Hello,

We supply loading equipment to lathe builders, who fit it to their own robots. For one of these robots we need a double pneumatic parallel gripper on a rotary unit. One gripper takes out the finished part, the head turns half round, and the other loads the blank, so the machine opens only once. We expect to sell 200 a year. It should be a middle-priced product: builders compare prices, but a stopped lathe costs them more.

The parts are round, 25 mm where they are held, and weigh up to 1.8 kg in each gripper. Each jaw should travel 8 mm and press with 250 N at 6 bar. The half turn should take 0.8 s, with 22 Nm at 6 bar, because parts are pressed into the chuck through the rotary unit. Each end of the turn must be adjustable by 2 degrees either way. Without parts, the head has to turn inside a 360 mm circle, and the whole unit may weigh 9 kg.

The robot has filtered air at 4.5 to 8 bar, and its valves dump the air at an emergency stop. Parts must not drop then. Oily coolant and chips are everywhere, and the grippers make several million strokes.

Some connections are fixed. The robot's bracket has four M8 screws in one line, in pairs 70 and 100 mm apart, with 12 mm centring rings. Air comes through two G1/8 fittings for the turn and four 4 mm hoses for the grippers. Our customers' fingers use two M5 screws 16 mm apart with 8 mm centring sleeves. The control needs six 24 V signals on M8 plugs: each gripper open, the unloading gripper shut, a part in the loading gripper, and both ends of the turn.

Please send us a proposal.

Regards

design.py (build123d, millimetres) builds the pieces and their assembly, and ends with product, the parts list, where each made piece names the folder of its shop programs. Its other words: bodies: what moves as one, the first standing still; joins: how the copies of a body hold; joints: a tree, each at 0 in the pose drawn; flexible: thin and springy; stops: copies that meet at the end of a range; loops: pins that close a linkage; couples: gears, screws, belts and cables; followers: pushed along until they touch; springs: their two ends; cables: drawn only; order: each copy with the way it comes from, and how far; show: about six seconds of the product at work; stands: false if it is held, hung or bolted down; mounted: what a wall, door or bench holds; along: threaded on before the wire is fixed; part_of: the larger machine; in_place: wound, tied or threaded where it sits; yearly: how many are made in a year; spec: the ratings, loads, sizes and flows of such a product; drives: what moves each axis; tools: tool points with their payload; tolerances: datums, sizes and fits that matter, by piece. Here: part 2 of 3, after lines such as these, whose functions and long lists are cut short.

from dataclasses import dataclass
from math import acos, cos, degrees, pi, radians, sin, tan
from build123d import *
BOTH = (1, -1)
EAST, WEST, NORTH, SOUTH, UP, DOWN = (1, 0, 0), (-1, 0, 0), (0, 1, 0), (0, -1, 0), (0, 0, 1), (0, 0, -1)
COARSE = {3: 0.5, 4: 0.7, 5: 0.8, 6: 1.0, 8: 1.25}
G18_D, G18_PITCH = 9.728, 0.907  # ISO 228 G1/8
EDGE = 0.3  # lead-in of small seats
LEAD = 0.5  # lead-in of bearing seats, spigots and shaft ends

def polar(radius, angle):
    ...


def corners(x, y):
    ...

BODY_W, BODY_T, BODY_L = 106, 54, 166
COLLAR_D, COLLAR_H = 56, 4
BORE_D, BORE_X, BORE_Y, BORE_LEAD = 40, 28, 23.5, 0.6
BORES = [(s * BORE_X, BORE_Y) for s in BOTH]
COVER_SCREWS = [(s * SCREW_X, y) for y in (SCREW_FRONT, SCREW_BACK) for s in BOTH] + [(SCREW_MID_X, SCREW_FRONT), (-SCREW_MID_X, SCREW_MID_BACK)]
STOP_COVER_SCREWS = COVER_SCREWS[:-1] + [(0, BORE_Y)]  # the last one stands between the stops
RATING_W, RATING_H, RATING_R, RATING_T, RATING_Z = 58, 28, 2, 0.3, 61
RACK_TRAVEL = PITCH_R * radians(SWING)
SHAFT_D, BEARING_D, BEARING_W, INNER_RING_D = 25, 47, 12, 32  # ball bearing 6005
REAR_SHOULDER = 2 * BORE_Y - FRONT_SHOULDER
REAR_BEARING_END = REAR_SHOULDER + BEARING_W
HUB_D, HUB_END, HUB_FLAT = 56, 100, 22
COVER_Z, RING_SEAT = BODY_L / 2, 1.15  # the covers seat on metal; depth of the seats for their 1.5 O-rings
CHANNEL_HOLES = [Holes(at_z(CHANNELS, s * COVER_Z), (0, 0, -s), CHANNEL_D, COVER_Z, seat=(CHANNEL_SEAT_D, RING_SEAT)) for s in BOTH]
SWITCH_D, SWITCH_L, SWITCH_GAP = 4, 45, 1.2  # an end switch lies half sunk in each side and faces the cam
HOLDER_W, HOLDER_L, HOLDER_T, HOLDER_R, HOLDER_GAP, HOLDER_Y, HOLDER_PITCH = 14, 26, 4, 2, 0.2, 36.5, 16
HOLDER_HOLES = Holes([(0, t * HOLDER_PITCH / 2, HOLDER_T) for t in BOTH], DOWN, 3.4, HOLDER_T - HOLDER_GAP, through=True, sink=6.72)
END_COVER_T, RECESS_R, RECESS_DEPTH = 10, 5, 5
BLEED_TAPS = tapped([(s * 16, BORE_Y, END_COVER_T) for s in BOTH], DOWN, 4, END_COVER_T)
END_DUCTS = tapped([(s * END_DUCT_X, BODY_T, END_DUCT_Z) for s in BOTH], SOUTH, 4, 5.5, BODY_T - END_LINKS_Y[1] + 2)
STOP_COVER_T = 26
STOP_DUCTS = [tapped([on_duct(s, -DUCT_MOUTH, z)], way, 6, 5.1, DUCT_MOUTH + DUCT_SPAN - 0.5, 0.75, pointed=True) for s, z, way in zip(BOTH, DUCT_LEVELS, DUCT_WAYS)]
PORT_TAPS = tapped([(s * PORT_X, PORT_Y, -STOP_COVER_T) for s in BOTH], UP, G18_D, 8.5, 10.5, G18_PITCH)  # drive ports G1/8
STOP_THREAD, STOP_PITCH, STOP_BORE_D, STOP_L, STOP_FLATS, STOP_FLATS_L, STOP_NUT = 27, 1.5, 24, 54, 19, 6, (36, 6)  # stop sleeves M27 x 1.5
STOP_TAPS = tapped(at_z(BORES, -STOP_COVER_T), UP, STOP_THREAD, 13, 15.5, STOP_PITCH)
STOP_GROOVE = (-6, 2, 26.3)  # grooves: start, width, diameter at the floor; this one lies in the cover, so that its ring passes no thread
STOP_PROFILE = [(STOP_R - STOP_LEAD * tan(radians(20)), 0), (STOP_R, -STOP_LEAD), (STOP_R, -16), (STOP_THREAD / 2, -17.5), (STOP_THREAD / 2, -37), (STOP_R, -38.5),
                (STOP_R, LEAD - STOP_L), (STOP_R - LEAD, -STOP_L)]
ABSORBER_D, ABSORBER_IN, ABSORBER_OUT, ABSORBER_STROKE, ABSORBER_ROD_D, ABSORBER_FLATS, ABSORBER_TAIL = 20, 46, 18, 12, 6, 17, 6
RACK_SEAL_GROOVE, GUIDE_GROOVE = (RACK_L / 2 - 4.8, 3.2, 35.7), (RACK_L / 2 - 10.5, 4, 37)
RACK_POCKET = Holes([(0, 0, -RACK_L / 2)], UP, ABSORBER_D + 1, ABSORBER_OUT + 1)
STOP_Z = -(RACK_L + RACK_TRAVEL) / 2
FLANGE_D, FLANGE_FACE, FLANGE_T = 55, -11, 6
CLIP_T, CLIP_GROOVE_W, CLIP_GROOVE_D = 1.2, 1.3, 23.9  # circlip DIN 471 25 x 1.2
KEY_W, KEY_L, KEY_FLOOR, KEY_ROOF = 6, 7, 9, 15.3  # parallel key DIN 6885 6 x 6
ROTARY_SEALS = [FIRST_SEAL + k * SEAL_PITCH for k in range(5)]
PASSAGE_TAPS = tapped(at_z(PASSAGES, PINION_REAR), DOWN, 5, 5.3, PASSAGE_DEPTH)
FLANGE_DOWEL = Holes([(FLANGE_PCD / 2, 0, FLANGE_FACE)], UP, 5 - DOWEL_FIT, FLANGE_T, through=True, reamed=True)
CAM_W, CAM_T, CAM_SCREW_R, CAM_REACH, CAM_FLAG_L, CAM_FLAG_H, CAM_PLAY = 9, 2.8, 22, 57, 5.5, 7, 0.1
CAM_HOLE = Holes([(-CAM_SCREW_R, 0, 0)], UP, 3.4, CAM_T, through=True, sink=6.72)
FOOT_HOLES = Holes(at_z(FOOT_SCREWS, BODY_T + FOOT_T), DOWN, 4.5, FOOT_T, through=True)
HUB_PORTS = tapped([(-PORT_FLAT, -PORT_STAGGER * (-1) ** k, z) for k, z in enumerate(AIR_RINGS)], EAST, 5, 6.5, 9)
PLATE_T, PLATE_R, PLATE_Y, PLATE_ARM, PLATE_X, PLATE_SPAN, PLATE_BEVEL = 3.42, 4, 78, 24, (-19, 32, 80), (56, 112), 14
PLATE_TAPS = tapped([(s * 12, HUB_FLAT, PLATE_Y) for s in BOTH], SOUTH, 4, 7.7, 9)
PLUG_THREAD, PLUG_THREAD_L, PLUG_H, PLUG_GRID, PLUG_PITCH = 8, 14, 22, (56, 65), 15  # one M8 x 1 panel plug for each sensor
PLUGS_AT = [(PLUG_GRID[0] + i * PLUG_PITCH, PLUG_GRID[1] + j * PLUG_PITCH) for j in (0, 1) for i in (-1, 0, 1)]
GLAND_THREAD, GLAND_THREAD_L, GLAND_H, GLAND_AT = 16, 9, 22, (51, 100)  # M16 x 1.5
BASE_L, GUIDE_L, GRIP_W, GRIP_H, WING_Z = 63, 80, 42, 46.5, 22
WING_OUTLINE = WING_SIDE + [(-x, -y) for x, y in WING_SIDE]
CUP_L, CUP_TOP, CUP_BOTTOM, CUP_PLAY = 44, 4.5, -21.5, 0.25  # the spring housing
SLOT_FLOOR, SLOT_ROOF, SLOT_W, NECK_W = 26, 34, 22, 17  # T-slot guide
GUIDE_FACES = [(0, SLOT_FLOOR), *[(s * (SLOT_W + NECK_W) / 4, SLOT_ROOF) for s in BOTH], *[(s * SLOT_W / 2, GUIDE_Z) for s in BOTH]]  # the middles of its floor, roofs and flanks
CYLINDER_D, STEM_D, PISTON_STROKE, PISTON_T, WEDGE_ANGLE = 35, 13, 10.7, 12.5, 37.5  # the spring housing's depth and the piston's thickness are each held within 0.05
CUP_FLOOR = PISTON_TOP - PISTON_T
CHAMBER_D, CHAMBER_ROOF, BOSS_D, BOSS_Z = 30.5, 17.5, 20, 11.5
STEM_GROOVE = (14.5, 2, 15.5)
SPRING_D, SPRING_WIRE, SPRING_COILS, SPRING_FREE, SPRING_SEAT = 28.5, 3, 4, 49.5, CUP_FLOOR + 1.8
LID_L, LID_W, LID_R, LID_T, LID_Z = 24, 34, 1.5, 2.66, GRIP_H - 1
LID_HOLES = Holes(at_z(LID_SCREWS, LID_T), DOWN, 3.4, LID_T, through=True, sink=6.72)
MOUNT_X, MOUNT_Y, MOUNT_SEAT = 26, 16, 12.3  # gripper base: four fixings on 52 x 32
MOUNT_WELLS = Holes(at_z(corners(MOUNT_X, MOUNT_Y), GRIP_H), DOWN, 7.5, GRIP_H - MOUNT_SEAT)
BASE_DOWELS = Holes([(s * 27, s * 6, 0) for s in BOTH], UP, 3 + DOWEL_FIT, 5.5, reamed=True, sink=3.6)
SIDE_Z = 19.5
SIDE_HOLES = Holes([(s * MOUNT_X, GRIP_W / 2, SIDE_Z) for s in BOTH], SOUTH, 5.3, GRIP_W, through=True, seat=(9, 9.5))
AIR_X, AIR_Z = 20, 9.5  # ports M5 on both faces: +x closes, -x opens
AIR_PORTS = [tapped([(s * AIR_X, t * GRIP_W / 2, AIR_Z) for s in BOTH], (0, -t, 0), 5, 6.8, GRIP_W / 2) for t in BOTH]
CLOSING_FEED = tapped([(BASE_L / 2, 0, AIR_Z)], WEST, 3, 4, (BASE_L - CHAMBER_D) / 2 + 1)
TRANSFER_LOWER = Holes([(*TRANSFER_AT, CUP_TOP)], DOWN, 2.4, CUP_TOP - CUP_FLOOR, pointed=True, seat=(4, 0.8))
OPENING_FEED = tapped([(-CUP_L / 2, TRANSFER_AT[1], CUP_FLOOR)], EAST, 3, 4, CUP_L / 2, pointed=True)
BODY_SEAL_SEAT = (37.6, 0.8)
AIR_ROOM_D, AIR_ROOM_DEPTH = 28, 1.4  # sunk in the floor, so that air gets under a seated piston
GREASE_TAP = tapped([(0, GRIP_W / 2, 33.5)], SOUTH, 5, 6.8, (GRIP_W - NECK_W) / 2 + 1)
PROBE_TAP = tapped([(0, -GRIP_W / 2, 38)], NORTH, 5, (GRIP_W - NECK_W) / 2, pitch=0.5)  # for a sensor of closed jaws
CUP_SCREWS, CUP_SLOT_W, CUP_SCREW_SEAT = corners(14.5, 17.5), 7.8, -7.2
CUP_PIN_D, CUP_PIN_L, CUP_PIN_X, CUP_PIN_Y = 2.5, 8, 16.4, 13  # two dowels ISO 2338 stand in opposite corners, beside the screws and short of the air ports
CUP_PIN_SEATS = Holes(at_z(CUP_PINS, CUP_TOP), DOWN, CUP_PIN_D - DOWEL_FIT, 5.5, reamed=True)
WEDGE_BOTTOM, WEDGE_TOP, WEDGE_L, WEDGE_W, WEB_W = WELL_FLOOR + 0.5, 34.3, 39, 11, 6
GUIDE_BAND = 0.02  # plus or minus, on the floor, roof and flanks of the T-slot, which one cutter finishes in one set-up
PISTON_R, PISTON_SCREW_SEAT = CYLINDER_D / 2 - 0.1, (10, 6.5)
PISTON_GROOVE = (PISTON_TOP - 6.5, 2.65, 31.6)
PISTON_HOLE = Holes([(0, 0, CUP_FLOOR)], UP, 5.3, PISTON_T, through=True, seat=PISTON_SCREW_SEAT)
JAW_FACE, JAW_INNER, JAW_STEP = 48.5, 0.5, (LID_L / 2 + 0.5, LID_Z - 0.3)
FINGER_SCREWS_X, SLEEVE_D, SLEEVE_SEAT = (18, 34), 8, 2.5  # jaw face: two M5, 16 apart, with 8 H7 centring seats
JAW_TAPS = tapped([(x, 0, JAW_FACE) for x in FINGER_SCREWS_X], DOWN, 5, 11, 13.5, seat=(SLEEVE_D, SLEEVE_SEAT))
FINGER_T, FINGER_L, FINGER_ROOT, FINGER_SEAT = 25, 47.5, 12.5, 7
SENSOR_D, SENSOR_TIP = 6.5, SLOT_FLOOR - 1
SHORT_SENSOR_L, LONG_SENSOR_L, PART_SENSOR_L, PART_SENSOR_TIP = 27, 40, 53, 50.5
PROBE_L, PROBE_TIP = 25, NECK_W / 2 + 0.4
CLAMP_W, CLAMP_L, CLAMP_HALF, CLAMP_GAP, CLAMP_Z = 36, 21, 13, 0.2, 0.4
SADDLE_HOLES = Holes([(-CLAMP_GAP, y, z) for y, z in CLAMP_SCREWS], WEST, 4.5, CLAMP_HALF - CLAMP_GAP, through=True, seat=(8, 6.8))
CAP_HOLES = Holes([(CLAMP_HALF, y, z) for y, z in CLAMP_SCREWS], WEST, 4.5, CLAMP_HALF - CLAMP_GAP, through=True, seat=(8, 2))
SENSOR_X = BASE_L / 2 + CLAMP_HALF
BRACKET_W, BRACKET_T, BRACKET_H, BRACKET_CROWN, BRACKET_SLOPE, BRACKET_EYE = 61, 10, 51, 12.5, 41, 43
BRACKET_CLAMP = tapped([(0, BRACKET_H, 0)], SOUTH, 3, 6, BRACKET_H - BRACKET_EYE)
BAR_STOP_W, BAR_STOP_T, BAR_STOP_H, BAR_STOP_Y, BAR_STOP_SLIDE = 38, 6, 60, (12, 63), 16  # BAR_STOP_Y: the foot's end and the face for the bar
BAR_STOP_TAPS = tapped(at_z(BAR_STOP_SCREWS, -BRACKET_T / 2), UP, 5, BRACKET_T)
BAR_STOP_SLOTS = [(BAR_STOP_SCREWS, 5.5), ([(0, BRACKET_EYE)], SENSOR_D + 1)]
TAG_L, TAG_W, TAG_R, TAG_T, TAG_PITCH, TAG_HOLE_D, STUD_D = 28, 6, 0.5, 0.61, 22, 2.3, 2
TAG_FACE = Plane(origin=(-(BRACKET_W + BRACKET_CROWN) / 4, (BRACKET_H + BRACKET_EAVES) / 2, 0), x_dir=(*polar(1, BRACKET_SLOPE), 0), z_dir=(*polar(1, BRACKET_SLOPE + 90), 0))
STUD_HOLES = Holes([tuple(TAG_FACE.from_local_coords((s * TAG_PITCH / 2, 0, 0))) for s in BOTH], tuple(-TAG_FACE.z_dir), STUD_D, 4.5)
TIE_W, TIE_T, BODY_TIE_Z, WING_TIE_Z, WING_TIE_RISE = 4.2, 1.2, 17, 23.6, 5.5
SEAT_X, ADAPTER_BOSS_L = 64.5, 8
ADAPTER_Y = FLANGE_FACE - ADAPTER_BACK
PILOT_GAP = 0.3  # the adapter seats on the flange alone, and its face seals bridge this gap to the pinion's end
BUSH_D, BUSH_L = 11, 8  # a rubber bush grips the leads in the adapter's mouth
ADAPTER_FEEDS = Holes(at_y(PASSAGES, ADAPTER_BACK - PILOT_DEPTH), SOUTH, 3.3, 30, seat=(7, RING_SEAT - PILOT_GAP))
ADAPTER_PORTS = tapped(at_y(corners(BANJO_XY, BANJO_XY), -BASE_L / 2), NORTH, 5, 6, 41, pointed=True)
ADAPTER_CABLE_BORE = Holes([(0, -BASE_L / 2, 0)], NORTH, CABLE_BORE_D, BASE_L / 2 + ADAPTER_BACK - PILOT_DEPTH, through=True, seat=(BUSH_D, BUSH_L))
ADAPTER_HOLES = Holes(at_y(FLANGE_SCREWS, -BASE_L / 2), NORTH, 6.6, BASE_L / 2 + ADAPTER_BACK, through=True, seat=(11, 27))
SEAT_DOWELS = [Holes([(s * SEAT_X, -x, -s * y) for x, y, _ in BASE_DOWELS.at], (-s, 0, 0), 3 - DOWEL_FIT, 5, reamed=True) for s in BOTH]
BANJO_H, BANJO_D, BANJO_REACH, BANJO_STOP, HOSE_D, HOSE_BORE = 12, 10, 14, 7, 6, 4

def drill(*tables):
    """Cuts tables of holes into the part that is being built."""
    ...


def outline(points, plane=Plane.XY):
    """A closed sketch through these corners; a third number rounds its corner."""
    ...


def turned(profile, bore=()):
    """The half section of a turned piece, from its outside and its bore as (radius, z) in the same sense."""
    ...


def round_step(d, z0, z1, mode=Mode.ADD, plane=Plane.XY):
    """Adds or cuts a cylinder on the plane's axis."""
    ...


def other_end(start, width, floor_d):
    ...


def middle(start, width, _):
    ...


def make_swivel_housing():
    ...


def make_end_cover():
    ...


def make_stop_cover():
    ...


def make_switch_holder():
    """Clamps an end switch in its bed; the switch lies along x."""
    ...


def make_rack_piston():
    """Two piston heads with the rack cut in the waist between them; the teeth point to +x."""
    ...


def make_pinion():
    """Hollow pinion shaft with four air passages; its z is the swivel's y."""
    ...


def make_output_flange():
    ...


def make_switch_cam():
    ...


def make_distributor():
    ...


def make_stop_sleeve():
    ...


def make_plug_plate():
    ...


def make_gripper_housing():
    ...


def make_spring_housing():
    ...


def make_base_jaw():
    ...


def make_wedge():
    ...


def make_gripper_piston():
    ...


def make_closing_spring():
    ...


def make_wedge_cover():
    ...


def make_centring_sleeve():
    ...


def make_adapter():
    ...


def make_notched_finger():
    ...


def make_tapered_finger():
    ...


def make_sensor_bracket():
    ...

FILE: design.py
def make_bar_stop():
    """An angle in the bracket's coordinates, slotted for its screws and the part sensor."""
    seat, (start, face) = -BRACKET_T / 2, BAR_STOP_Y
    side = [(start, seat), (face + BAR_STOP_T, seat), (face + BAR_STOP_T, seat - BAR_STOP_H), (face, seat - BAR_STOP_H), (face, seat - BAR_STOP_T), (start, seat - BAR_STOP_T)]
    with BuildPart() as part:
        extrude(outline(side, Plane.YZ), BAR_STOP_W / 2, both=True)
        with BuildSketch(Plane.XY.offset(seat)):
            for centres, d in BAR_STOP_SLOTS:
                with Locations(*centres):
                    SlotCenterToCenter(BAR_STOP_SLIDE, d, rotation=90)
        extrude(amount=-BAR_STOP_T, mode=Mode.SUBTRACT)
    return part.part


def make_tag_plate():
    with BuildPart() as part:
        with BuildSketch():
            RectangleRounded(TAG_L, TAG_W, TAG_R)
            with GridLocations(TAG_PITCH, 0, 2, 1):
                Circle(TAG_HOLE_D / 2, mode=Mode.SUBTRACT)
        extrude(amount=TAG_T)
    return part.part


def make_clamp_half(side, holes):
    """One half of a split sensor clamp, about the sensor's axis."""
    with BuildPart() as part:
        with BuildSketch(Plane.XY.offset(CLAMP_Z)):
            with Locations((side * (CLAMP_HALF + CLAMP_GAP) / 2, 0)):
                Rectangle(CLAMP_HALF - CLAMP_GAP, CLAMP_W)
            Circle(SENSOR_D / 2, mode=Mode.SUBTRACT)
        extrude(amount=CLAMP_L)
        drill(holes)
    return part.part


def make_sensor_saddle():
    return make_clamp_half(-1, SADDLE_HOLES)


def make_sensor_cap():
    return make_clamp_half(1, CAP_HOLES)


# ---- Bought parts
CAP_HEADS = {3: (5.5, 2.5), 4: (7, 3), 5: (8.5, 4), 6: (10, 5)}  # ISO 4762: head diameter, key
SEAL_RING_T = 1  # DIN 7603 A
# Bore and cord. The running seals are squeezed 12 to 15 %, the resting ones 20 to 25 %.
ORINGS = {"Rack seal": (35.5, 2.5), "Rotary seal": (24.5, 1.5), "Piston seal": (31.5, 2), "Stem seal": (12.5, 1.5), "Cover seal": (41, 1.5), "Channel seal": (7, 1.5),
          "Stop seal": (23.5, 1.5), "Face seal": (4, 1.5), "Body seal": (35.5, 1), "Transfer seal": (2, 1)}
LEAD_D, LEAD_SPACING = 3, 1.75
LEAD_TAG, LEAD_MARKER, MARKER_AT = (17, 8), (9, 11), (-19, -104, 2)  # flags: length along the lead, reach
SHEATH_D, SHEATH_BORE, SHEATH_TAIL, SHEATH_R, SHEATH_BEND, SHEATH_RUN = 10, 8.4, 34, 18, 70, 34  # the sleeve round the leads: up through the gland, a bend, and out to its mouth
DRIVE_FITTING, FEED_FITTING = (G18_D, 7.5, 13, 17, 6, 4), (5, 5, 8, 16, 4, 2.5)  # thread and its length, body diameter and length, hose, key


def hexagon(flats, z0, z1, mode=Mode.ADD):
    with BuildSketch(Plane.XY.offset(z0)) as sketch:
        RegularPolygon(flats / 2, 6, major_radius=False)
    extrude(sketch.sketch, z1 - z0, mode=mode)


def shank(d, length):
    tip = min(0.12 * d, 0.6)
    return [(d / 2 - tip, -length), (d / 2, tip - length)]


def make_turned(profile, bore=()):
    with BuildPart() as part:
        revolve(turned(profile, bore), Axis.Z)
    return part.part


def make_ring(bore, d, height):
    return make_turned([(d / 2, 0), (d / 2, height)], [(bore / 2, 0), (bore / 2, height)])


def make_cap_screw(d, length, low=False):
    (head, key), height = CAP_HEADS[d], 0.7 * d if low else d
    with BuildPart() as part:
        revolve(turned([*shank(d, length), (d / 2, 0), (head / 2, 0), (head / 2, height - 0.1 * d), (head / 2 - 0.1 * d, height)]), Axis.Z)
        hexagon(CAP_HEADS[d - 1][1] if low else key, 0.45 * height, height, Mode.SUBTRACT)
    return part.part


def make_countersunk_m3(length):
    with BuildPart() as part:
        revolve(turned([*shank(3, length), (1.5, -1.86), (3.36, 0)]), Axis.Z)
        hexagon(2, -1.3, 0, Mode.SUBTRACT)
    return part.part


def make_set_screw(d, length):
    with BuildPart() as part:
        revolve(turned([*shank(d, length), (d / 2, 0)]), Axis.Z)
        hexagon(d / 2, -0.39 * d, 0, Mode.SUBTRACT)
    return part.part


def make_nut(d, flats, height):
    corner, bevel = flats / 2 / cos(pi / 6), flats / 20
    with BuildPart() as part:
        revolve(turned([(flats / 2 - 0.1, 0), (corner, bevel), (corner, height - bevel), (flats / 2 - 0.1, height)]), Axis.Z)
        hexagon(flats, 0, height, Mode.INTERSECT)
        Hole(d / 2)
    return part.part


def make_dowel(d, length):
    return make_turned([(0.4 * d, 0), (d / 2, 0.1 * d), (d / 2, length - 0.1 * d), (0.4 * d, length)])


def make_oring(bore, cord):
    with BuildPart() as part:
        Torus((bore + cord) / 2, cord / 2)
    return part.part


def make_bearing_outer():
    # The outer ring is drawn as one with the balls and both seals
    r, seal, ring = BEARING_D / 2, INNER_RING_D / 2 + 0.05, 20
    return make_turned([(r - EDGE, 0), (r, EDGE), (r, BEARING_W - EDGE), (r - EDGE, BEARING_W)],
                       [(ring, 0), (ring, LEAD), (seal, LEAD), (seal, BEARING_W - LEAD), (ring, BEARING_W - LEAD), (ring, BEARING_W)])


def make_guide_ring():
    _, width, bore = GUIDE_GROOVE
    with BuildPart() as part:
        round_step(BORE_D - 0.06, 0, width)
        Hole(bore / 2)
        Box(BORE_D, 1, width, align=(Align.MIN, Align.CENTER, Align.MIN), mode=Mode.SUBTRACT)
    return part.part


def make_circlip():
    with BuildPart() as part:
        with BuildSketch():
            with Locations((0.6, 0)):
                Circle(CLIP_GROOVE_D / 2 + 2.4)
            with Locations((-14, 3), (-14, -3)):
                Circle(2.1)
                Circle(1, mode=Mode.SUBTRACT)
            Circle(CLIP_GROOVE_D / 2, mode=Mode.SUBTRACT)
            Rectangle(SHAFT_D, 2, align=(Align.MAX, Align.CENTER), mode=Mode.SUBTRACT)
        extrude(amount=CLIP_T)
    return part.part


def make_key():
    with BuildPart() as part:
        Box(KEY_W, KEY_W, KEY_L, align=(Align.MIN, Align.CENTER, Align.MIN))
        chamfer(part.faces().filter_by(Axis.Z).edges(), LEAD)
    return part.part


def make_absorber_body():
    top, r, rod, tail = ABSORBER_OUT, ABSORBER_D / 2, ABSORBER_ROD_D / 2 + 0.03, ABSORBER_FLATS / 2
    room = [(0, -ABSORBER_IN), (0, top - 9 - ABSORBER_STROKE), (6, top - 9 - ABSORBER_STROKE), (6, top - 6), (rod, top - 6), (rod, top)]
    with BuildPart() as part:
        revolve(turned([(tail, -ABSORBER_IN), (tail, ABSORBER_TAIL - ABSORBER_IN), (r, ABSORBER_TAIL - ABSORBER_IN + r - tail), (r, top - LEAD), (r - LEAD, top)], room), Axis.Z)
        with Locations(*[(0, s * ABSORBER_FLATS, top) for s in BOTH]):
            Box(ABSORBER_D, ABSORBER_FLATS, 12, mode=Mode.SUBTRACT)
    return part.part


def make_absorber_rod():
    """Its tip is at z = 0."""
    return make_turned([(5.97, -9 - ABSORBER_STROKE), (5.97, -6 - ABSORBER_STROKE), (ABSORBER_ROD_D / 2, -6 - ABSORBER_STROKE), (ABSORBER_ROD_D / 2, 0)])


def make_push_fitting(thread, thread_l, d, length, hose, passage):
    """Straight push-in fitting with an inner hexagon."""
    with BuildPart() as part:
        revolve(turned([*shank(thread, thread_l), (thread / 2, 0), (d / 2, 0), (d / 2, length - 3), (hose / 2 + 1, length - 3), (hose / 2 + 1, length - 1), (d / 2 - 0.2, length - 1), (d / 2 - 0.2, length)]), Axis.Z)
        round_step(hose, 3, length, Mode.SUBTRACT)
        hexagon(passage, -thread_l, 3, Mode.SUBTRACT)
    return part.part


def make_banjo_body():
    socket = Plane(origin=(0, 0, BANJO_H / 2), z_dir=EAST)
    with BuildPart() as part:
        round_step(BANJO_D, 0, BANJO_H)
        round_step(8, 0, BANJO_STOP, plane=socket)
        round_step(9.5, BANJO_STOP - 1, BANJO_REACH, plane=socket)
        round_step(HOSE_D, BANJO_STOP, BANJO_REACH, Mode.SUBTRACT, socket)
        round_step(HOSE_BORE, 0, BANJO_STOP, Mode.SUBTRACT, socket)
        round_step(8, 3, BANJO_H - 3, Mode.SUBTRACT)
        Hole(2.5)
    return part.part


def make_banjo_bolt():
    with BuildPart() as part:
        revolve(turned([*shank(5, 4.5), (2.5, BANJO_H), (4.3, BANJO_H), (4.3, BANJO_H + 3.5), (3.8, BANJO_H + 4)]), Axis.Z)
        hexagon(8, -5, BANJO_H + 4, Mode.INTERSECT)
        round_step(3, -5, BANJO_H / 2 + 2, Mode.SUBTRACT)
        round_step(2.8, -3, 3, Mode.SUBTRACT, Plane(origin=(0, 0, BANJO_H / 2), z_dir=EAST))
    return part.part


def make_sensor(d, length):
    """Inductive sensor; its face is at z = 0 and looks along +z."""
    r = d / 2
    return make_turned([(r - 0.6, -length), (r - 0.6, 1.5 - length), (r, 1.5 - length), (r, -EDGE), (r - EDGE, 0)])


def make_part_sensor():
    r = SENSOR_D / 2
    tail = [(r - 1, 0), (r - 1, 1.5), (r, 1.5), (r, 3), (r - 0.3, 3), (r - 0.3, 4), (r, 4)]
    return make_turned([*[(x, z - PART_SENSOR_L) for x, z in tail], (r, -4.5), (r - 0.2, -4.5), (r - 0.2, -0.8), (r - 1, 0)])


def make_panel_plug():
    """M8 x 1 plug, keyed by its three pins; its shoulder is at z = 0, its pins point down and its screw terminals lie under the cap."""
    r = PLUG_THREAD / 2
    with BuildPart() as part:
        revolve(turned([*shank(PLUG_THREAD, PLUG_THREAD_L), (r, 0), (5, 0), (5, PLUG_H - 4), (3.5, PLUG_H)]), Axis.Z)
        hexagon(11, 0, 3)
        round_step(5.6, -PLUG_THREAD_L, 7 - PLUG_THREAD_L, Mode.SUBTRACT)
        with Locations((0, 0, 4 - PLUG_THREAD_L)):
            with PolarLocations(1.7, 3, angular_range=270):
                Cylinder(0.5, 6)
    return part.part


def make_gland():
    """Cable gland, drawn tight on the sleeve; its shoulder is at z = 0."""
    with BuildPart() as part:
        revolve(turned([*shank(GLAND_THREAD, GLAND_THREAD_L), (GLAND_THREAD / 2, GLAND_H - 5), (9, GLAND_H - 5), (7, GLAND_H)]), Axis.Z)
        hexagon(19, 0, 4)
        hexagon(19, 7, GLAND_H - 5)
        Hole(SHEATH_D / 2)
    return part.part


def sheath_sections():
    """Places along the sleeve from its tail to its mouth, each with z toward the mouth."""
    bend = [Pos(SHEATH_R, 0, 0) * Rot(0, share * SHEATH_BEND, 0) * Pos(-SHEATH_R, 0, 0) for share in (0, 0.5, 1)]
    return [Pos(0, 0, -SHEATH_TAIL), *bend, bend[-1] * Pos(0, 0, SHEATH_RUN)]


def make_lead_sleeve():
    tail, *bend, mouth = [place.position for place in sheath_sections()]
    with BuildPart() as part:
        with BuildLine():
            Line(tail, bend[0])
            ThreePointArc(*bend)
            Line(bend[-1], mouth)
        with BuildSketch(Plane(origin=tail)):
            Circle(SHEATH_D / 2)
            Circle(SHEATH_BORE / 2, mode=Mode.SUBTRACT)
        sweep()
    return part.part


def make_lead_bush():
    with BuildPart() as part:
        round_step(BUSH_D + 0.2, 0, BUSH_L)
        with Locations(*corners(LEAD_SPACING, LEAD_SPACING)):
            Hole(LEAD_D / 2)
    return part.part


def make_rating_plate():
    with BuildPart() as part:
        with BuildSketch():
            RectangleRounded(RATING_W, RATING_H, RATING_R)
        extrude(amount=RATING_T)
    return part.part


def make_flag(length, reach):
    with BuildPart() as part:
        with BuildSketch():
            Circle(LEAD_D / 2 + 0.4)
            Rectangle(reach, 0.5, align=(Align.MIN, Align.CENTER))
            Circle(LEAD_D / 2, mode=Mode.SUBTRACT)
        extrude(amount=length)
    return part.part


def make_drive_stud():
    with BuildPart() as part:
        revolve(turned([*shank(STUD_D, 4), (STUD_D / 2, 0), (1.8, 0), (1.8, 1.1)]), Axis.Z)
        fillet(part.edges().sort_by(Axis.Z)[-1], 1)
    return part.part


def make_tie(girth, z, rise, head):
    """A cable tie drawn tight round these corners; over the upper face it may run `rise` nearer to the fingers."""
    run = [(-GRIP_W, z), (SLOT_W / 2 + 1, z), (GRIP_W / 2 - 1, z + rise), (GRIP_W, z + rise)]
    with BuildPart() as part:
        with BuildSketch():
            Polygon(*girth, align=None)
            offset(amount=TIE_T)
            Polygon(*girth, align=None, mode=Mode.SUBTRACT)
        extrude(amount=GRIP_H)
        extrude(outline([(y, h - TIE_W / 2) for y, h in run] + [(y, h + TIE_W / 2) for y, h in reversed(run)], Plane.YZ), GUIDE_L, both=True, mode=Mode.INTERSECT)
        with BuildSketch(head):
            RectangleRounded(7, TIE_W + 2.6, 1)
            Rectangle(4, TIE_W - 0.4, mode=Mode.SUBTRACT)
        extrude(amount=5)
    return part.part


def make_body_tie():
    front = [(BASE_L / 2, GRIP_W / 2), (SENSOR_X - CLAMP_GAP, CLAMP_W / 2), (SENSOR_X + SENSOR_D / 2, 0.4)]
    girth = [(-BASE_L / 2, -GRIP_W / 2), *[(x, -y) for x, y in front], *reversed(front), (-BASE_L / 2, GRIP_W / 2)]
    return make_tie(girth, BODY_TIE_Z, 0, Plane(origin=(SENSOR_X + SENSOR_D / 2 + 0.3, 0, BODY_TIE_Z), x_dir=NORTH, z_dir=EAST))


def make_wing_tie():
    # At both ends it is set back below the jaws, which run out over it
    girth = WING_OUTLINE[:2] + [(SENSOR_X + SENSOR_D / 2, -s * 0.8) for s in BOTH] + WING_OUTLINE[2:]
    return make_tie(girth, WING_TIE_Z, WING_TIE_RISE, Plane(origin=(-6, GRIP_W / 2 + 0.3, WING_TIE_Z + WING_TIE_RISE), x_dir=EAST, z_dir=NORTH))


def point(place, *xyz):
    return (place * Pos(*xyz)).position


def heading(place, *xyz):
    return point(place, *xyz) - place.position


def make_hose(start, between, end):
    """A hose from one banjo through these points to another, about the swivel's origin."""
    (a0, a1), (b0, b1) = [[point(b, x, 0, BANJO_H / 2) - SWIVEL.position for x in (BANJO_STOP, BANJO_REACH + 0.5)] for b in (start, end)]
    with BuildPart() as part:
        with BuildLine() as path:
            Spline(a1, *between, b1, tangents=((a1 - a0).normalized(), (b0 - b1).normalized()), tangent_scalars=(1, 1))
        for mouth, stop, run in ((a1, a0, path.wire()), (a1, a0, None), (b1, b0, None)):
            with BuildSketch(Plane(origin=mouth, z_dir=stop - mouth)):
                Circle(HOSE_D / 2)
                Circle(HOSE_BORE / 2, mode=Mode.SUBTRACT)
            if run:
                sweep(path=run)
            else:
                extrude(amount=(stop - mouth).length)
    return part.part


# ---- Places
SWIVEL = Pos(0, 0, STOP_L - STOP_Z)
SHAFT = SWIVEL * Rot(-90, 0, 0)  # z along the swivel axis
ADAPTER = SWIVEL * Pos(0, ADAPTER_Y, 0)
LEFT, RIGHT = GRIPPERS = [ADAPTER * Plane(origin=(s * SEAT_X, 0, 0), x_dir=SOUTH, z_dir=(s, 0, 0)).location for s in (-1, 1)]
JAWS = [g * Rot(0, 0, turn) for g in GRIPPERS for turn in (0, 180)]
RACKS = [SWIVEL * Pos(s * BORE_X, BORE_Y, s * RACK_TRAVEL / 2) * Rot(0, 0, 90 + 90 * s) for s in (-1, 1)]
STOPS = [SWIVEL * Pos(s * BORE_X, BORE_Y, STOP_Z) for s in (-1, 1)]
ROD_TIPS = (RACK_POCKET.depth, ABSORBER_OUT + ABSORBER_STROKE)  # the left rod is pushed in by its piston
BRACKET = RIGHT * Plane(origin=(0, -GRIP_W / 2, SIDE_Z), x_dir=EAST, z_dir=DOWN).location
LEFT_SENSOR, RIGHT_SENSOR = [g * Pos(SENSOR_X, 0, SENSOR_TIP) for g in GRIPPERS]
PART_SENSOR = RIGHT * Pos(0, -GRIP_W / 2 - BRACKET_EYE, PART_SENSOR_TIP)
COVERS = [SWIVEL * Pos(0, 0, s * COVER_Z) for s in BOTH]
SWITCHES = [SWIVEL * Plane(origin=(s * BODY_W / 2, FLANGE_FACE + CAM_FLAG_H + SWITCH_GAP, 0), z_dir=SOUTH).location for s in (-1, 1)]
HOLDERS = [SWIVEL * Plane(origin=(s * BODY_W / 2, HOLDER_Y, 0), x_dir=NORTH, z_dir=(s, 0, 0)).location for s in (-1, 1)]

GLAND, *PLUGS = [SWIVEL * Pos(x, y, -HUB_FLAT - PLATE_T) * Rot(180, 0, 0) for x, y in (GLAND_AT, *PLUGS_AT)]
SHEATH = SWIVEL * Pos(*GLAND_AT, -16) * Rot(0, 0, 165)
BUSH = ADAPTER * Plane(origin=ADAPTER_CABLE_BORE.at[0], x_dir=EAST, z_dir=NORTH).location


def mouths(place, *tables, sunk=0):
    """A place at the mouth of each hole, or `sunk` below it, with z pointing out."""
    return [place * Plane(origin=p, z_dir=-Vector(h.way)).location * Pos(0, 0, -sunk) for h in tables for p in h.at]


def aimed(place, holes, aims):
    """A place at the mouth of each hole, with x along its aim."""
    return [place * Plane(origin=p, x_dir=(x, 0, z), z_dir=-Vector(holes.way)).location for p, (x, z) in zip(holes.at, aims)]


PROBE = mouths(LEFT, PROBE_TAP, sunk=GRIP_W / 2 - PROBE_TIP)[0] * Rot(180, 0, 0)
BANJOS = (aimed(ADAPTER, ADAPTER_PORTS, [polar(1, a) for a in (100, 135, 270, 0)])
          + aimed(LEFT, AIR_PORTS[0], [(1, 0), (1, 0)]) + aimed(RIGHT, AIR_PORTS[0], [polar(1, -45), polar(1, -90)]))
HOSE_RUNS = {
    "Left opening hose": (BANJOS[5], [(-68.5, -60, 27), (-57, -69.5, 27), (-40, -74, 29), (-22, -79, 33), (-5, -85.5, 33)], BANJOS[0]),
    "Left closing hose": (BANJOS[4], [(-69.5, -101.5, 27), (-58, -107, 27), (-43, -102, 27), (-30, -93, 25.5)], BANJOS[1]),
    "Right opening hose": (BANJOS[7], [(40, -37, -29), (18, -60, -36), (0, -81, -37)], BANJOS[2]),
    "Right closing hose": (BANJOS[6], [(53, -87, -23), (38, -88, -11)], BANJOS[3]),
}


def on(body, *points):
    """Points of a lead and its way there, about the swivel's origin."""
    return [[body, point(SWIVEL, *p), way] for p, way in points]


def through_pinion(x, z):
    """One of four lanes: gripped by the adapter's bush, then free to twist all the way back."""
    x, z, face = LEAD_SPACING * x, LEAD_SPACING * z, ADAPTER_Y - BASE_L / 2
    return on("rotor", *[((x, y, z), NORTH) for y in (face - BANJO_H - 2, face + BUSH_L)]) + on("frame", ((x, HUB_END - 4, z), NORTH))


def through_sleeve(lane, plug):
    """One of five lanes through the sleeve and its gland, and the bow from there toward a plug."""
    places = [SHEATH * place * Pos(*polar((SHEATH_BORE - LEAD_D) / 2 - 0.1, 72 * lane)) for place in reversed(sheath_sections())]
    start, end = places[-1].position, point(plug, 0, 0, PLUG_H)
    across = Vector(end.X - start.X, end.Y - start.Y)
    return [*[["frame", p.position, heading(p, *DOWN)] for p in places], ["frame", start + across / 2 - (0, 0, across.length / 2), across.normalized()]]


def lead(body, sensor, length, way, plug, colour):
    """A sensor's lead from its tail to its own plug."""
    return {"d": LEAD_D, "finish": colour, "through": [[body, point(sensor, 0, 0, -length), heading(sensor, *DOWN)], *way, ["frame", point(plug, 0, 0, PLUG_H), UP]]}


def head_lead(sensor, length, front, lane, rear, sleeve_lane, plug, colour):
    """A lead from the turning head: round to the adapter's outer face, through the hollow pinion, and in a free loop into the sleeve."""
    return lead("rotor", sensor, length, on("rotor", *front) + through_pinion(*lane) + on("frame", *rear) + through_sleeve(sleeve_lane, plug), plug, colour)


def copies(name, first, last):
    return [f"{name}-{k}" for k in range(first, last + 1)]


def share(name, k, each):
    """The copies that belong to the k-th gripper, jaw or piston."""
    return copies(name, (k - 1) * each + 1, k * each)


def put(names, way, travel, **more):
    return {"put": [names] if isinstance(names, str) else names, "from": way, "travel": travel, **more}


def gripper_steps(k, out):
    """Builds the k-th gripper, whose fingers point along `out` in x."""
    top, base, ported, blind = (out, 0, 0), (-out, 0, 0), (0, 0, -out), (0, 0, out)
    front, back = share("Base jaw", k, 2)
    return {"group": f"gripper {k}", "steps": [
        {"put": [f"Gripper housing-{k}"]},
        put(f"Stem seal-{k}", base, 30),
        put(f"Channel plug-{k}", SOUTH, 20),
        put(share("Port plug", k, 2), blind, 15),
        put(f"Grease plug-{k}", ported, 15),
        put(front, SOUTH, 50),
        put(back, NORTH, 50),
        put(f"Wedge-{k}", top, 70, aside={front: [0, -WEDGE_L / 2, 0], back: [0, WEDGE_L / 2, 0]}),
        put(f"Closing spring-{k}", base, 40),
        {"group": f"piston {k}", "steps": [{"put": [f"Gripper piston-{k}"]}, put(f"Piston seal-{k}", base, 15)]},
        put(f"@piston {k}", base, 30),
        put(f"Piston screw ring-{k}", base, 15),
        put(f"Piston screw-{k}", base, 25),
        {"group": f"spring housing {k}", "steps": [
            {"put": [f"Spring housing-{k}"]},
            put(f"Channel plug-{k + 2}", NORTH, 10),
            put([*share("Locating pin", k, 2), f"Body seal-{k}", f"Transfer seal-{k}"], top, 15)]},
        put(f"@spring housing {k}", base, 40),
        put(share("Rear screw", k, 4), base, 40),
        put(f"Wedge cover-{k}", top, 15),
        put(share("Wedge cover screw", k, 4), top, 15)]}


if __name__ == "__main__":
    rack_piston, stop_sleeve, holder, panel_plug = make_rack_piston(), make_stop_sleeve(), make_switch_holder(), make_panel_plug()
    gripper_housing, spring_housing, base_jaw, wedge = make_gripper_housing(), make_spring_housing(), make_base_jaw(), make_wedge()
    gripper_piston, closing_spring, wedge_cover, sleeve = make_gripper_piston(), make_closing_spring(), make_wedge_cover(), make_centring_sleeve()
    notched_finger, tapered_finger, saddle = make_notched_finger(), make_tapered_finger(), make_sensor_saddle()
    screw = {size: make_cap_screw(*size) for size in ((3, 8), (4, 10), (4, 12), (4, 20), (4, 30), (5, 12), (5, 16), (5, 30), (5, 40), (6, 50))}
    plug_m5, plug_m3, seal_ring, lid_screw = make_set_screw(5, 5), make_set_screw(3, 3), make_ring(5.1, 9, SEAL_RING_T), make_countersunk_m3(8)
    banjo_body, banjo_bolt = make_banjo_body(), make_banjo_bolt()
    guide_ring, low_screw, cover_screw = make_guide_ring(), make_cap_screw(4, 20, low=True), make_cap_screw(5, 16, low=True)
    bearings = [SHAFT * Pos(0, 0, y) for y in (-COLLAR_H, REAR_SHOULDER)]
    assembly = Compound(children=[
        SWIVEL * make_swivel_housing(),  # Swivel housing-1
        SWIVEL * Plane.XZ.location * Pos(0, RATING_Z) * make_rating_plate(),  # Rating plate-1
        *[SWIVEL * Pos(x, y, s * (COVER_Z + RING_SEAT / 2)) * make_oring(*ORINGS["Cover seal"]) for s in BOTH for x, y in BORES],  # Cover seal
        *[p * make_oring(*ORINGS["Channel seal"]) for p in mouths(SWIVEL, *CHANNEL_HOLES, sunk=RING_SEAT / 2)],  # Channel seal
        COVERS[0] * make_end_cover(),  # End cover-1
        *[COVERS[0] * Pos(x, y, END_COVER_T - RECESS_DEPTH) * cover_screw for x, y in COVER_SCREWS],  # End cover screw
        *[p * make_set_screw(4, 4) for p in mouths(COVERS[0], END_DUCTS)],  # End duct plug
        *[p * make_ring(4.1, 8, SEAL_RING_T) for p in mouths(COVERS[0], BLEED_TAPS)],  # Bleed ring
        *[p * screw[4, 10] for p in mouths(COVERS[0], BLEED_TAPS, sunk=-SEAL_RING_T)],  # Bleed screw
        COVERS[1] * make_stop_cover(),  # Stop cover-1
        *[COVERS[1] * Pos(x, y, RECESS_DEPTH - STOP_COVER_T) * Rot(180, 0, 0) * screw[5, 30] for x, y in STOP_COVER_SCREWS],  # Stop cover screw
        *[p * make_set_screw(6, 4) for p in mouths(COVERS[1], *STOP_DUCTS)],  # Bridge plug
        *[p * make_ring(10, 13.5, SEAL_RING_T) for p in mouths(COVERS[1], PORT_TAPS)],  # Drive fitting seal
        *[p * make_push_fitting(*DRIVE_FITTING) for p in mouths(COVERS[1], PORT_TAPS, sunk=-SEAL_RING_T)],  # Drive fitting
        *[p * stop_sleeve for p in STOPS],  # Stop sleeve
        *[COVERS[1] * Pos(x, y, middle(*STOP_GROOVE)) * make_oring(*ORINGS["Stop seal"]) for x, y in reversed(BORES)],  # Stop seal
        *[p * Pos(0, 0, -STOP_Z - COVER_Z - STOP_COVER_T) * Rot(180, 0, 0) * make_nut(STOP_THREAD, *STOP_NUT) for p in STOPS],  # Stop nut
        *[p * make_absorber_body() for p in STOPS],  # Absorber body
        *[p * Pos(0, 0, z) * make_absorber_rod() for p, z in zip(STOPS, ROD_TIPS)],  # Absorber rod
        *[p * rack_piston for p in RACKS],  # Rack piston
        *[p * Pos(0, 0, s * middle(*RACK_SEAL_GROOVE)) * make_oring(*ORINGS["Rack seal"]) for p in RACKS for s in BOTH],  # Rack seal
        *[p * Pos(0, 0, ring[0]) * guide_ring for p in RACKS for ring in (GUIDE_GROOVE, other_end(*GUIDE_GROOVE))],  # Guide ring
        SHAFT * make_pinion(),  # Pinion-1
        *[p * make_set_screw(5, 4) for p in mouths(SHAFT, PASSAGE_TAPS)],  # Passage plug
        *[p * make_bearing_outer() for p in bearings],  # Bearing outer ring
        *[p * make_ring(SHAFT_D, INNER_RING_D, BEARING_W) for p in bearings],  # Bearing inner ring
        *[SHAFT * Pos(0, 0, y) * make_circlip() for y in (FLANGE_FACE - CLIP_T, REAR_BEARING_END)],  # Circlip
        SHAFT * Pos(KEY_FLOOR, 0, FLANGE_FACE) * make_key(),  # Key-1
        SHAFT * make_output_flange(),  # Output flange-1
        *[p * make_dowel(5, 12) for p in mouths(SHAFT, FLANGE_DOWEL, sunk=FLANGE_T)],  # Flange dowel
        SHAFT * Pos(0, 0, FLANGE_FACE) * make_switch_cam(),  # Switch cam-1
        *[p * make_countersunk_m3(6) for p in mouths(SHAFT * Pos(0, 0, FLANGE_FACE), CAM_HOLE)],  # Cam screw
        SHAFT * make_distributor(),  # Distributor-1
        *[SHAFT * Pos(0, 0, y) * make_oring(*ORINGS["Rotary seal"]) for y in ROTARY_SEALS],  # Rotary seal
        *[p * screw[4, 12] for p in mouths(SHAFT, FOOT_HOLES)],  # Distributor screw
        *[p * make_ring(5.1, 7.5, SEAL_RING_T) for p in mouths(SHAFT, HUB_PORTS)],  # Feed fitting seal
        *[p * make_push_fitting(*FEED_FITTING) for p in mouths(SHAFT, HUB_PORTS, sunk=-SEAL_RING_T)],  # Feed fitting
        SWIVEL * Pos(0, 0, -HUB_FLAT - PLATE_T) * make_plug_plate(),  # Plug plate-1
        *[p * screw[4, 10] for p in mouths(SHAFT, PLATE_TAPS, sunk=-PLATE_T)],  # Plate screw
        *[p * panel_plug for p in PLUGS],  # Panel plug
        *[p * Pos(0, 0, -PLATE_T) * Rot(180, 0, 0) * make_nut(PLUG_THREAD, 10, 3) for p in PLUGS],  # Plug nut
        GLAND * make_gland(),  # Lead gland-1
        GLAND * Pos(0, 0, -PLATE_T) * Rot(180, 0, 0) * make_nut(GLAND_THREAD, 19, 4),  # Gland nut-1
        SHEATH * make_lead_sleeve(),  # Lead sleeve-1
        *[p * make_sensor(SWITCH_D, SWITCH_L) for p in SWITCHES],  # End switch
        *[p * holder for p in HOLDERS],  # Switch holder
        *[p * lid_screw for place in HOLDERS for p in mouths(place, HOLDER_HOLES)],  # Holder screw
        ADAPTER * make_adapter(),  # Adapter-1
        *[p * make_oring(*ORINGS["Face seal"]) for p in mouths(ADAPTER, ADAPTER_FEEDS, sunk=RING_SEAT / 2 - PILOT_GAP)],  # Face seal
        BUSH * make_lead_bush(),  # Lead bush-1
        *[p * screw[6, 50] for p in mouths(ADAPTER, ADAPTER_HOLES, sunk=ADAPTER_HOLES.seat[1])],  # Adapter screw
        *[p * make_dowel(3, 10) for p in mouths(ADAPTER, *reversed(SEAT_DOWELS), sunk=SEAT_DOWELS[0].depth)],  # Seat dowel
        *[g * gripper_housing for g in GRIPPERS],  # Gripper housing
        *[p * low_screw for g in GRIPPERS for p in mouths(g, MOUNT_WELLS, sunk=MOUNT_WELLS.depth)],  # Mounting screw
        *[g * spring_housing for g in GRIPPERS],  # Spring housing
        *[g * Pos(x, y, CUP_SCREW_SEAT) * Rot(180, 0, 0) * screw[4, 20] for g in GRIPPERS for x, y in CUP_SCREWS],  # Rear screw
        *[p * make_dowel(CUP_PIN_D, CUP_PIN_L) for g in GRIPPERS for p in mouths(g, CUP_PIN_SEATS, sunk=CUP_PIN_SEATS.depth)],  # Locating pin
        *[g * Pos(0, 0, CUP_TOP - BODY_SEAL_SEAT[1] / 2) * make_oring(*ORINGS["Body seal"]) for g in GRIPPERS],  # Body seal
        *[p * make_oring(*ORINGS["Transfer seal"]) for g in GRIPPERS for p in mouths(g, TRANSFER_LOWER, sunk=TRANSFER_LOWER.seat[1] / 2)],  # Transfer seal
        *[g * Pos(0, 0, middle(*STEM_GROOVE)) * make_oring(*ORINGS["Stem seal"]) for g in GRIPPERS],  # Stem seal
        *[p * plug_m3 for feed in (CLOSING_FEED, OPENING_FEED) for g in GRIPPERS for p in mouths(g, feed)],  # Channel plug
        *[p * plug_m5 for g in GRIPPERS for p in mouths(g, AIR_PORTS[1], sunk=LEAD)],  # Port plug
        *[p * plug_m5 for g in GRIPPERS for p in mouths(g, GREASE_TAP, sunk=LEAD)],  # Grease plug
        *[g * wedge for g in GRIPPERS],  # Wedge
        *[g * gripper_piston for g in GRIPPERS],  # Gripper piston
        *[g * Pos(0, 0, middle(*PISTON_GROOVE)) * make_oring(*ORINGS["Piston seal"]) for g in GRIPPERS],  # Piston seal
        *[p * seal_ring for g in GRIPPERS for p in mouths(g, PISTON_HOLE, sunk=PISTON_SCREW_SEAT[1])],  # Piston screw ring
        *[p * screw[5, 12] for g in GRIPPERS for p in mouths(g, PISTON_HOLE, sunk=PISTON_SCREW_SEAT[1] - SEAL_RING_T)],  # Piston screw
        *[g * Pos(0, 0, SPRING_SEAT) * closing_spring for g in GRIPPERS],  # Closing spring
        *[g * Pos(0, 0, LID_Z) * wedge_cover for g in GRIPPERS],  # Wedge cover
        *[p * lid_screw for g in GRIPPERS for p in mouths(g * Pos(0, 0, LID_Z), LID_HOLES)],  # Wedge cover screw
        *[j * base_jaw for j in JAWS],  # Base jaw
        *[p * sleeve for j in JAWS for p in mouths(j, JAW_TAPS, sunk=SLEEVE_SEAT)],  # Centring sleeve
        *[j * Pos(0, 0, JAW_FACE) * tapered_finger for j in JAWS[0::2]],  # Tapered finger
        *[j * Pos(0, 0, JAW_FACE) * notched_finger for j in JAWS[1::2]],  # Notched finger
        *[j * Pos(x, 0, JAW_FACE + FINGER_SEAT) * screw[5, 16] for j in JAWS for x in FINGER_SCREWS_X],  # Finger screw
        *[p * banjo_body for p in BANJOS],  # Banjo body
        *[p * banjo_bolt for p in BANJOS],  # Banjo bolt
        SWIVEL * make_hose(*HOSE_RUNS["Left opening hose"]),  # Left opening hose-1
        SWIVEL * make_hose(*HOSE_RUNS["Left closing hose"]),  # Left closing hose-1
        SWIVEL * make_hose(*HOSE_RUNS["Right opening hose"]),  # Right opening hose-1
        SWIVEL * make_hose(*HOSE_RUNS["Right closing hose"]),  # Right closing hose-1
        *[g * Pos(SENSOR_X, 0, 0) * saddle for g in GRIPPERS],  # Sensor saddle
        *[p * screw[4, 12] for p in mouths(LEFT * Pos(SENSOR_X, 0, 0), SADDLE_HOLES, sunk=SADDLE_HOLES.seat[1])],  # Saddle screw
        LEFT_SENSOR * make_sensor(SENSOR_D, SHORT_SENSOR_L),  # Left jaw sensor-1
        LEFT * make_body_tie(),  # Body tie-1
        LEFT * make_wing_tie(),  # Wing tie-1
        PROBE * make_sensor(PROBE_TAP.thread, PROBE_L),  # Closed jaw sensor-1
        *[p * make_nut(PROBE_TAP.thread, 8, 2.7) for p in mouths(LEFT, PROBE_TAP)],  # Sensor nut
        RIGHT_SENSOR * make_sensor(SENSOR_D, LONG_SENSOR_L),  # Right jaw sensor-1
        RIGHT_SENSOR * Pos(0, 0, -LONG_SENSOR_L - 0.5) * Rot(180, 0, 0) * Rot(0, 0, 35) * make_flag(*LEAD_TAG),  # Lead tag-1
        SWIVEL * Plane(origin=MARKER_AT, x_dir=(0, -0.8, 0.6), z_dir=EAST).location * make_flag(*LEAD_MARKER),  # Lead marker-1
        RIGHT * Pos(SENSOR_X, 0, 0) * make_sensor_cap(),  # Sensor cap-1
        *[p * screw[4, 30] for p in mouths(RIGHT * Pos(SENSOR_X, 0, 0), CAP_HOLES, sunk=CAP_HOLES.seat[1])],  # Cap screw
        BRACKET * make_sensor_bracket(),  # Sensor bracket-1
        *[p * screw[5, 40] for p in mouths(RIGHT, SIDE_HOLES, sunk=SIDE_HOLES.seat[1])],  # Bracket screw
        PART_SENSOR * make_part_sensor(),  # Part sensor-1
        *[p * screw[3, 8] for p in mouths(BRACKET, BRACKET_CLAMP, sunk=BRACKET_CLAMP.depth - SENSOR_D / 2 - 8)],  # Clamp screw
        BRACKET * TAG_FACE.location * make_tag_plate(),  # Tag plate-1
        *[p * make_drive_stud() for p in mouths(BRACKET, STUD_HOLES, sunk=-TAG_T)],  # Drive stud
        BRACKET * make_bar_stop(),  # Bar stop-1
        *[p * screw[5, 16] for p in mouths(BRACKET, BAR_STOP_TAPS, sunk=-BAR_STOP_T)],  # Bar stop screw
    ])

SIDES = ((1, "left", -1), (2, "right", 1))  # number, name, sign of x
JAW_BODIES = [(2 * k - 1 + n, k, f"{side} {end} jaw", finger, way) for k, side, _ in SIDES for n, (end, finger, way) in enumerate((("front", "Tapered finger", SOUTH), ("back", "Notched finger", NORTH)))]
BAR = 6
OPENING_FORCE = BAR / 10 * pi / 4 * CYLINDER_D ** 2
CLOSING_FORCE = BAR / 10 * pi / 4 * (CYLINDER_D ** 2 - STEM_D ** 2)  # the spring adds its own force
GRIP_POINT = (0, 0, JAW_FACE + 34.5)  # the middle of the notch
GOLD, OLIVE = "#d8caa0 anodised aluminium", "#a39b76 anodised aluminium"


def made(name, material, finish, **more):
    return {name: {"folder": name.lower().replace(" ", "_"), "material": material, "finish": finish, **more}}


def standard(size, *names, finish="blackened steel"):
    return {name: {"bought": size, "finish": finish} for name in names}


def unit(name, sold_as, material, finish, grams, **more):
    return {name: {"bought": sold_as, "material": material, "finish": finish, "grams": grams, **more}}


def male(d, pitch, z0, z1):
    return [{"male": True, "d": d, "pitch": pitch, "from": [0, 0, z0], "to": [0, 0, z1]}]


def female(d, pitch, height):
    return [{"male": False, "d": d, "pitch": pitch, "from": [0, 0, 0], "to": [0, 0, height]}]


def air(inlet, outlet):
    return {"of": "air", "bar": BAR, "in": inlet, "out": outlet}


OVER_PISTON, UNDER_PISTON = (0, 8.5, AIR_Z - 2), (0, 8.5, CUP_FLOOR - AIR_ROOM_DEPTH / 2)
ABSORBER = ("hydraulic shock absorber M20x1.5, 12 mm stroke, 60 J a stroke, 3 kN propelling force, self-compensating low-speed type, "
            "for pressure chambers to 10 bar, with 30 N return spring")
BEARING = "deep groove ball bearing 6005-2RS, 25 x 47 x 12, sealed and greased"
TWISTED_LEAD = "24 V 10 mA PNP, three-core PUR lead for torsion of 360 degrees a metre"
BANJO = "banjo push-in fitting M5 for 6 mm hose, with sealing rings"

product = {
    "name": "Dual pneumatic parallel gripper on a swivel unit",
    "yearly": 200,
    "pieces": {
        **made("Swivel housing", "aluminium 6061-T6", "#3b3a35 anodised aluminium"),
        **made("End cover", "aluminium 6061-T6", GOLD),
        **made("Stop cover", "aluminium 6061-T6", GOLD,
               threads=[{"male": False, "d": STOP_THREAD, "pitch": STOP_PITCH, "from": [x, y, z], "to": [x, y, z + STOP_TAPS.tap]} for x, y, z in STOP_TAPS.at]),
        **made("Rack piston", "alloy steel 42CrMo4", "steel"),
        **made("Pinion", "case-hardening steel 16MnCr5", "steel"),
        **made("Output flange", "alloy steel 42CrMo4", "blackened steel"),
        **made("Switch cam", "alloy steel 42CrMo4", "blackened steel"),
        **made("Distributor", "aluminium 6061-T6", "aluminium"),
        **made("Stop sleeve", "alloy steel 42CrMo4", "blackened steel", threads=male(STOP_THREAD, STOP_PITCH, STOP_PROFILE[3][1], STOP_PROFILE[4][1])),
        **made("Plug plate", "stainless steel 304", "stainless steel"),
        **made("Adapter", "aluminium 6061-T6", "#34353b anodised aluminium"),
        **made("Gripper housing", "aluminium 7075-T6", OLIVE),
        **made("Spring housing", "aluminium 7075-T6", "#b5b090 anodised aluminium"),
        **made("Base jaw", "case-hardening steel 16MnCr5", "blackened steel"),
        **made("Wedge", "case-hardening steel 16MnCr5", "steel"),
        **made("Gripper piston", "aluminium 7075-T6", "aluminium"),
        **made("Closing spring", "spring steel", "steel"),
        **made("Wedge cover", "steel DC01", "blackened steel"),
        **made("Centring sleeve", "stainless steel 303", "stainless steel"),
        **made("Notched finger", "alloy steel 42CrMo4", "nickel"),
        **made("Tapered finger", "alloy steel 42CrMo4", "nickel"),
        **made("Sensor bracket", "mild steel S235", "blackened steel"),
        **made("Tag plate", "aluminium 5052-H32", "aluminium"),
        **made("Bar stop", "mild steel S235", "blackened steel"),
        **made("Sensor saddle", "acetal (POM)", "#cfd0b4 plastic"),
        **made("Sensor cap", "acetal (POM)", "#cfd0b4 plastic"),
        **made("Switch holder", "aluminium 6061-T6", "#3b3a35 anodised aluminium"),
        **standard("ISO4762 M3x8", "Clamp screw"),
        **standard("ISO4762 M4x10", "Plate screw", "Bleed screw"),
        **standard("ISO4762 M4x12", "Distributor screw", "Saddle screw"),
        **unit("Mounting screw", "low head socket screw DIN 7984 M4x20", "steel", "blackened steel", 2.3, threads=male(4, COARSE[4], 0, -20)),
        **standard("ISO4762 M4x20", "Rear screw", finish="zinc steel"),
        **standard("ISO4762 M4x30", "Cap screw"),
        **standard("ISO4762 M5x12", "Piston screw"),
        **standard("ISO4762 M5x16", "Finger screw", "Bar stop screw"),
        **unit("End cover screw", "low head cap screw DIN 7984 M5x16", "steel", "blackened steel", 3.4, threads=male(5, COARSE[5], 0, -16)),
        **standard("ISO4762 M5x30", "Stop cover screw"),
        **standard("ISO4762 M5x40", "Bracket screw"),
        **standard("ISO4762 M6x50", "Adapter screw"),
        **standard("ISO10642 M3x6", "Cam screw"),
        **standard("ISO10642 M3x8", "Wedge cover screw", "Holder screw"),
        **standard("ISO4026 M3x3", "Channel plug"),
        **standard("ISO4026 M4x4", "End duct plug"),
        **standard("ISO4026 M5x4", "Passage plug"),
        **standard("ISO4026 M5x5", "Port plug", "Grease plug"),
        **unit("Bridge plug", "set screw DIN 913 M6x0.75 x 4", "steel", "blackened steel", 0.7, threads=male(6, STOP_DUCTS[0].pitch, 0, -4)),
        **unit("Stop nut", "thin lock nut M27x1.5, 36 across flats", "steel", "zinc steel", 25, threads=female(STOP_THREAD, STOP_PITCH, STOP_NUT[1])),
        **unit("Plug nut", "thin panel nut M8x1, 10 across flats", "brass", "nickel", 1, threads=female(PLUG_THREAD, 1, 3)),
        **unit("Gland nut", "thin lock nut M16x1.5, 19 across flats", "brass", "nickel", 4, threads=female(GLAND_THREAD, 1.5, 4)),
        **standard("ISO4035 M5x0.5", "Sensor nut", finish="nickel"),
        **standard("ISO2338 5x12", "Flange dowel", finish="steel"),
        **standard("ISO2338 3x10", "Seat dowel", finish="steel"),
        **standard(f"ISO2338 {CUP_PIN_D}x{CUP_PIN_L}", "Locating pin", finish="steel"),
        **unit("Bearing outer ring", BEARING, "bearing steel 100Cr6", "steel", 55),
        **unit("Bearing inner ring", BEARING, "bearing steel 100Cr6", "steel", 25),
        **{name: {"bought": f"ORING {bore:g}x{cord:g}", "material": "rubber NBR", "finish": "black rubber"} for name, (bore, cord) in ORINGS.items()},
        **unit("Guide ring", "slit piston guide ring 40 x 37 x 4, filled PTFE", "PTFE", "#5a4a3a plastic", 2, flexible=True),
        **unit("Circlip", "circlip DIN 471 25x1.2", "spring steel", "blackened steel", 2, flexible=True),
        **unit("Key", "parallel key 6x6, cut 7 long from DIN 6880 key steel, ends chamfered", "steel C45", "steel", 2),
        **unit("Bleed ring", "copper sealing washer DIN 7603 A 4x8x1", "copper", "#4a362c copper", 0.3),
        **unit("Piston screw ring", "copper sealing washer DIN 7603 A 5x9x1", "copper", "copper", 0.4),
        **unit("Drive fitting seal", "copper sealing washer DIN 7603 A 10x13.5x1", "copper", "copper", 0.6),
        **unit("Feed fitting seal", "copper sealing washer DIN 7603 A 5x7.5x1", "copper", "copper", 0.2),
        **unit("Lead tag", "wrap-round cable flag", "PVC", "white plastic", 0.3),
        **unit("Lead marker", "wrap-round cable flag, long", "PVC", "#b9a57e plastic", 0.3),
        **unit("Absorber body", ABSORBER, "steel", "blackened steel", 120, threads=male(ABSORBER_D, STOP_PITCH, ABSORBER_OUT, ABSORBER_TAIL - ABSORBER_IN)),
        **unit("Absorber rod", ABSORBER, "steel", "chrome", 7),
        **unit("Drive fitting", "push-in fitting G1/8 for 6 mm hose", "brass", "nickel", 14, threads=male(G18_D, G18_PITCH, 0, -DRIVE_FITTING[1])),
        **unit("Feed fitting", "push-in fitting M5 for 4 mm hose", "brass", "nickel", 4, threads=male(5, COARSE[5], 0, -FEED_FITTING[1])),
        **unit("Banjo body", BANJO, "brass", "nickel", 8),
        **unit("Banjo bolt", BANJO, "brass", "nickel", 4, threads=male(5, COARSE[5], 1, -4.5)),
        **{name: {"bought": f"polyurethane air hose 6 x 4, {name.lower()}", "material": "TPU", "finish": "black plastic", "flexible": True} for name in HOSE_RUNS},
        **unit("Left jaw sensor", f"inductive sensor 6.5 x 27, {TWISTED_LEAD}", "stainless steel", "stainless steel", 6),
        **unit("Right jaw sensor", f"inductive sensor 6.5 x 40, {TWISTED_LEAD}", "stainless steel", "stainless steel", 9),
        **unit("Part sensor", f"inductive sensor 6.5 x 53, long range, {TWISTED_LEAD}", "stainless steel", "stainless steel", 10),
        **unit("Closed jaw sensor", f"inductive sensor M5 x 25, {TWISTED_LEAD}", "stainless steel", "stainless steel", 3, threads=male(5, PROBE_TAP.pitch, 2 - PROBE_L, 0)),
        **unit("End switch", "inductive sensor 4 x 45, 2.5 mm range, 24 V 10 mA PNP, three-core PUR lead", "stainless steel", "stainless steel", 4),
        **unit("Panel plug", "panel connector M8, 3 pins, keyed, with screw terminals and cable clamp, 30 V 3 A", "brass", "nickel", 9, threads=male(PLUG_THREAD, 1, 0, -PLUG_THREAD_L)),
        **unit("Lead gland", "cable gland M16x1.5 for 5 to 10 mm", "brass", "nickel", 18, threads=male(GLAND_THREAD, 1.5, 0, -GLAND_THREAD_L)),
        **unit("Lead sleeve", "PVC sleeving 10 x 8.4, cut 90 long", "PVC", "black plastic", 3, flexible=True),
        **unit("Lead bush", "slit four-hole cable grommet 11 x 8, for 3 mm leads", "rubber NBR", "black rubber", 0.7),
        **unit("Rating plate", "self-adhesive aluminium plate 58 x 28, blank", "aluminium", "#a9ad9c anodised aluminium", 1.4),
        **unit("Body tie", "cable tie 4.2 x 300", "PA6", "#c9cbb0 plastic", 1.5, flexible=True),
        **unit("Wing tie", "cable tie 4.2 x 300", "PA6", "#c9cbb0 plastic", 1.5, flexible=True),
        **unit("Drive stud", "round head grooved pin ISO 8746 2x4", "steel", "zinc steel", 0.2),
    },

    # Datums: the base, the stem's bore and a dowel hole. With the T-slot inside its band, each jaw keeps 0.03 to 0.13 of play both ways.
    "tolerances": {"Gripper housing": {
        "general": "ISO 2768-mK", "datums": [(MOUNT_X, 0, 0), (STEM_D / 2, 0, CHAMBER_ROOF), Vector(BASE_DOWELS.at[0]) + (0, 0, BASE_DOWELS.depth / 2)],
        "features": [{"at": (BASE_L / 2, y, z), "place": GUIDE_BAND} for y, z in GUIDE_FACES]}},
    "bodies": {
        "frame": ["Swivel housing-1"],
        "rotor": ["Pinion-1", "Key-1", "Output flange-1", "Flange dowel-1", "Switch cam-1", "Cam screw-1", "Adapter-1", "Left jaw sensor-1", "Right jaw sensor-1",
                  "Closed jaw sensor-1", "Sensor nut-1", "Part sensor-1", "Body tie-1", "Wing tie-1", "Sensor cap-1", "Sensor bracket-1", "Clamp screw-1", "Tag plate-1", "Bar stop-1",
                  "Lead tag-1", "Lead marker-1", "Lead bush-1",
                  *[f"{name}-1" for name in HOSE_RUNS],
                  *[copy for count, names in (
                      (2, ("Bearing inner ring", "Circlip", "Gripper housing", "Spring housing", "Body seal", "Transfer seal", "Stem seal", "Grease plug", "Closing spring",
                           "Wedge cover", "Sensor saddle", "Saddle screw", "Cap screw", "Bracket screw", "Drive stud", "Bar stop screw")),
                      (4, ("Passage plug", "Face seal", "Adapter screw", "Seat dowel", "Locating pin", "Channel plug", "Port plug")),
                      (8, ("Mounting screw", "Rear screw", "Wedge cover screw", "Banjo body", "Banjo bolt"))) for name in names for copy in copies(name, 1, count)]],
        **{f"{side} rack": [f"Rack piston-{k}", *share("Rack seal", k, 2), *share("Guide ring", k, 2)] for k, side, _ in SIDES},
        **{f"{side} absorber": [f"Absorber rod-{k}"] for k, side, _ in SIDES},
        **{f"{side} wedge": [f"{name}-{k}" for name in ("Wedge", "Gripper piston", "Piston seal", "Piston screw ring", "Piston screw")] for k, side, _ in SIDES},
        **{body: [f"Base jaw-{j}", f"{finger}-{k}", *share("Centring sleeve", j, 2), *share("Finger screw", j, 2)] for j, k, body, finger, _ in JAW_BODIES},
    },
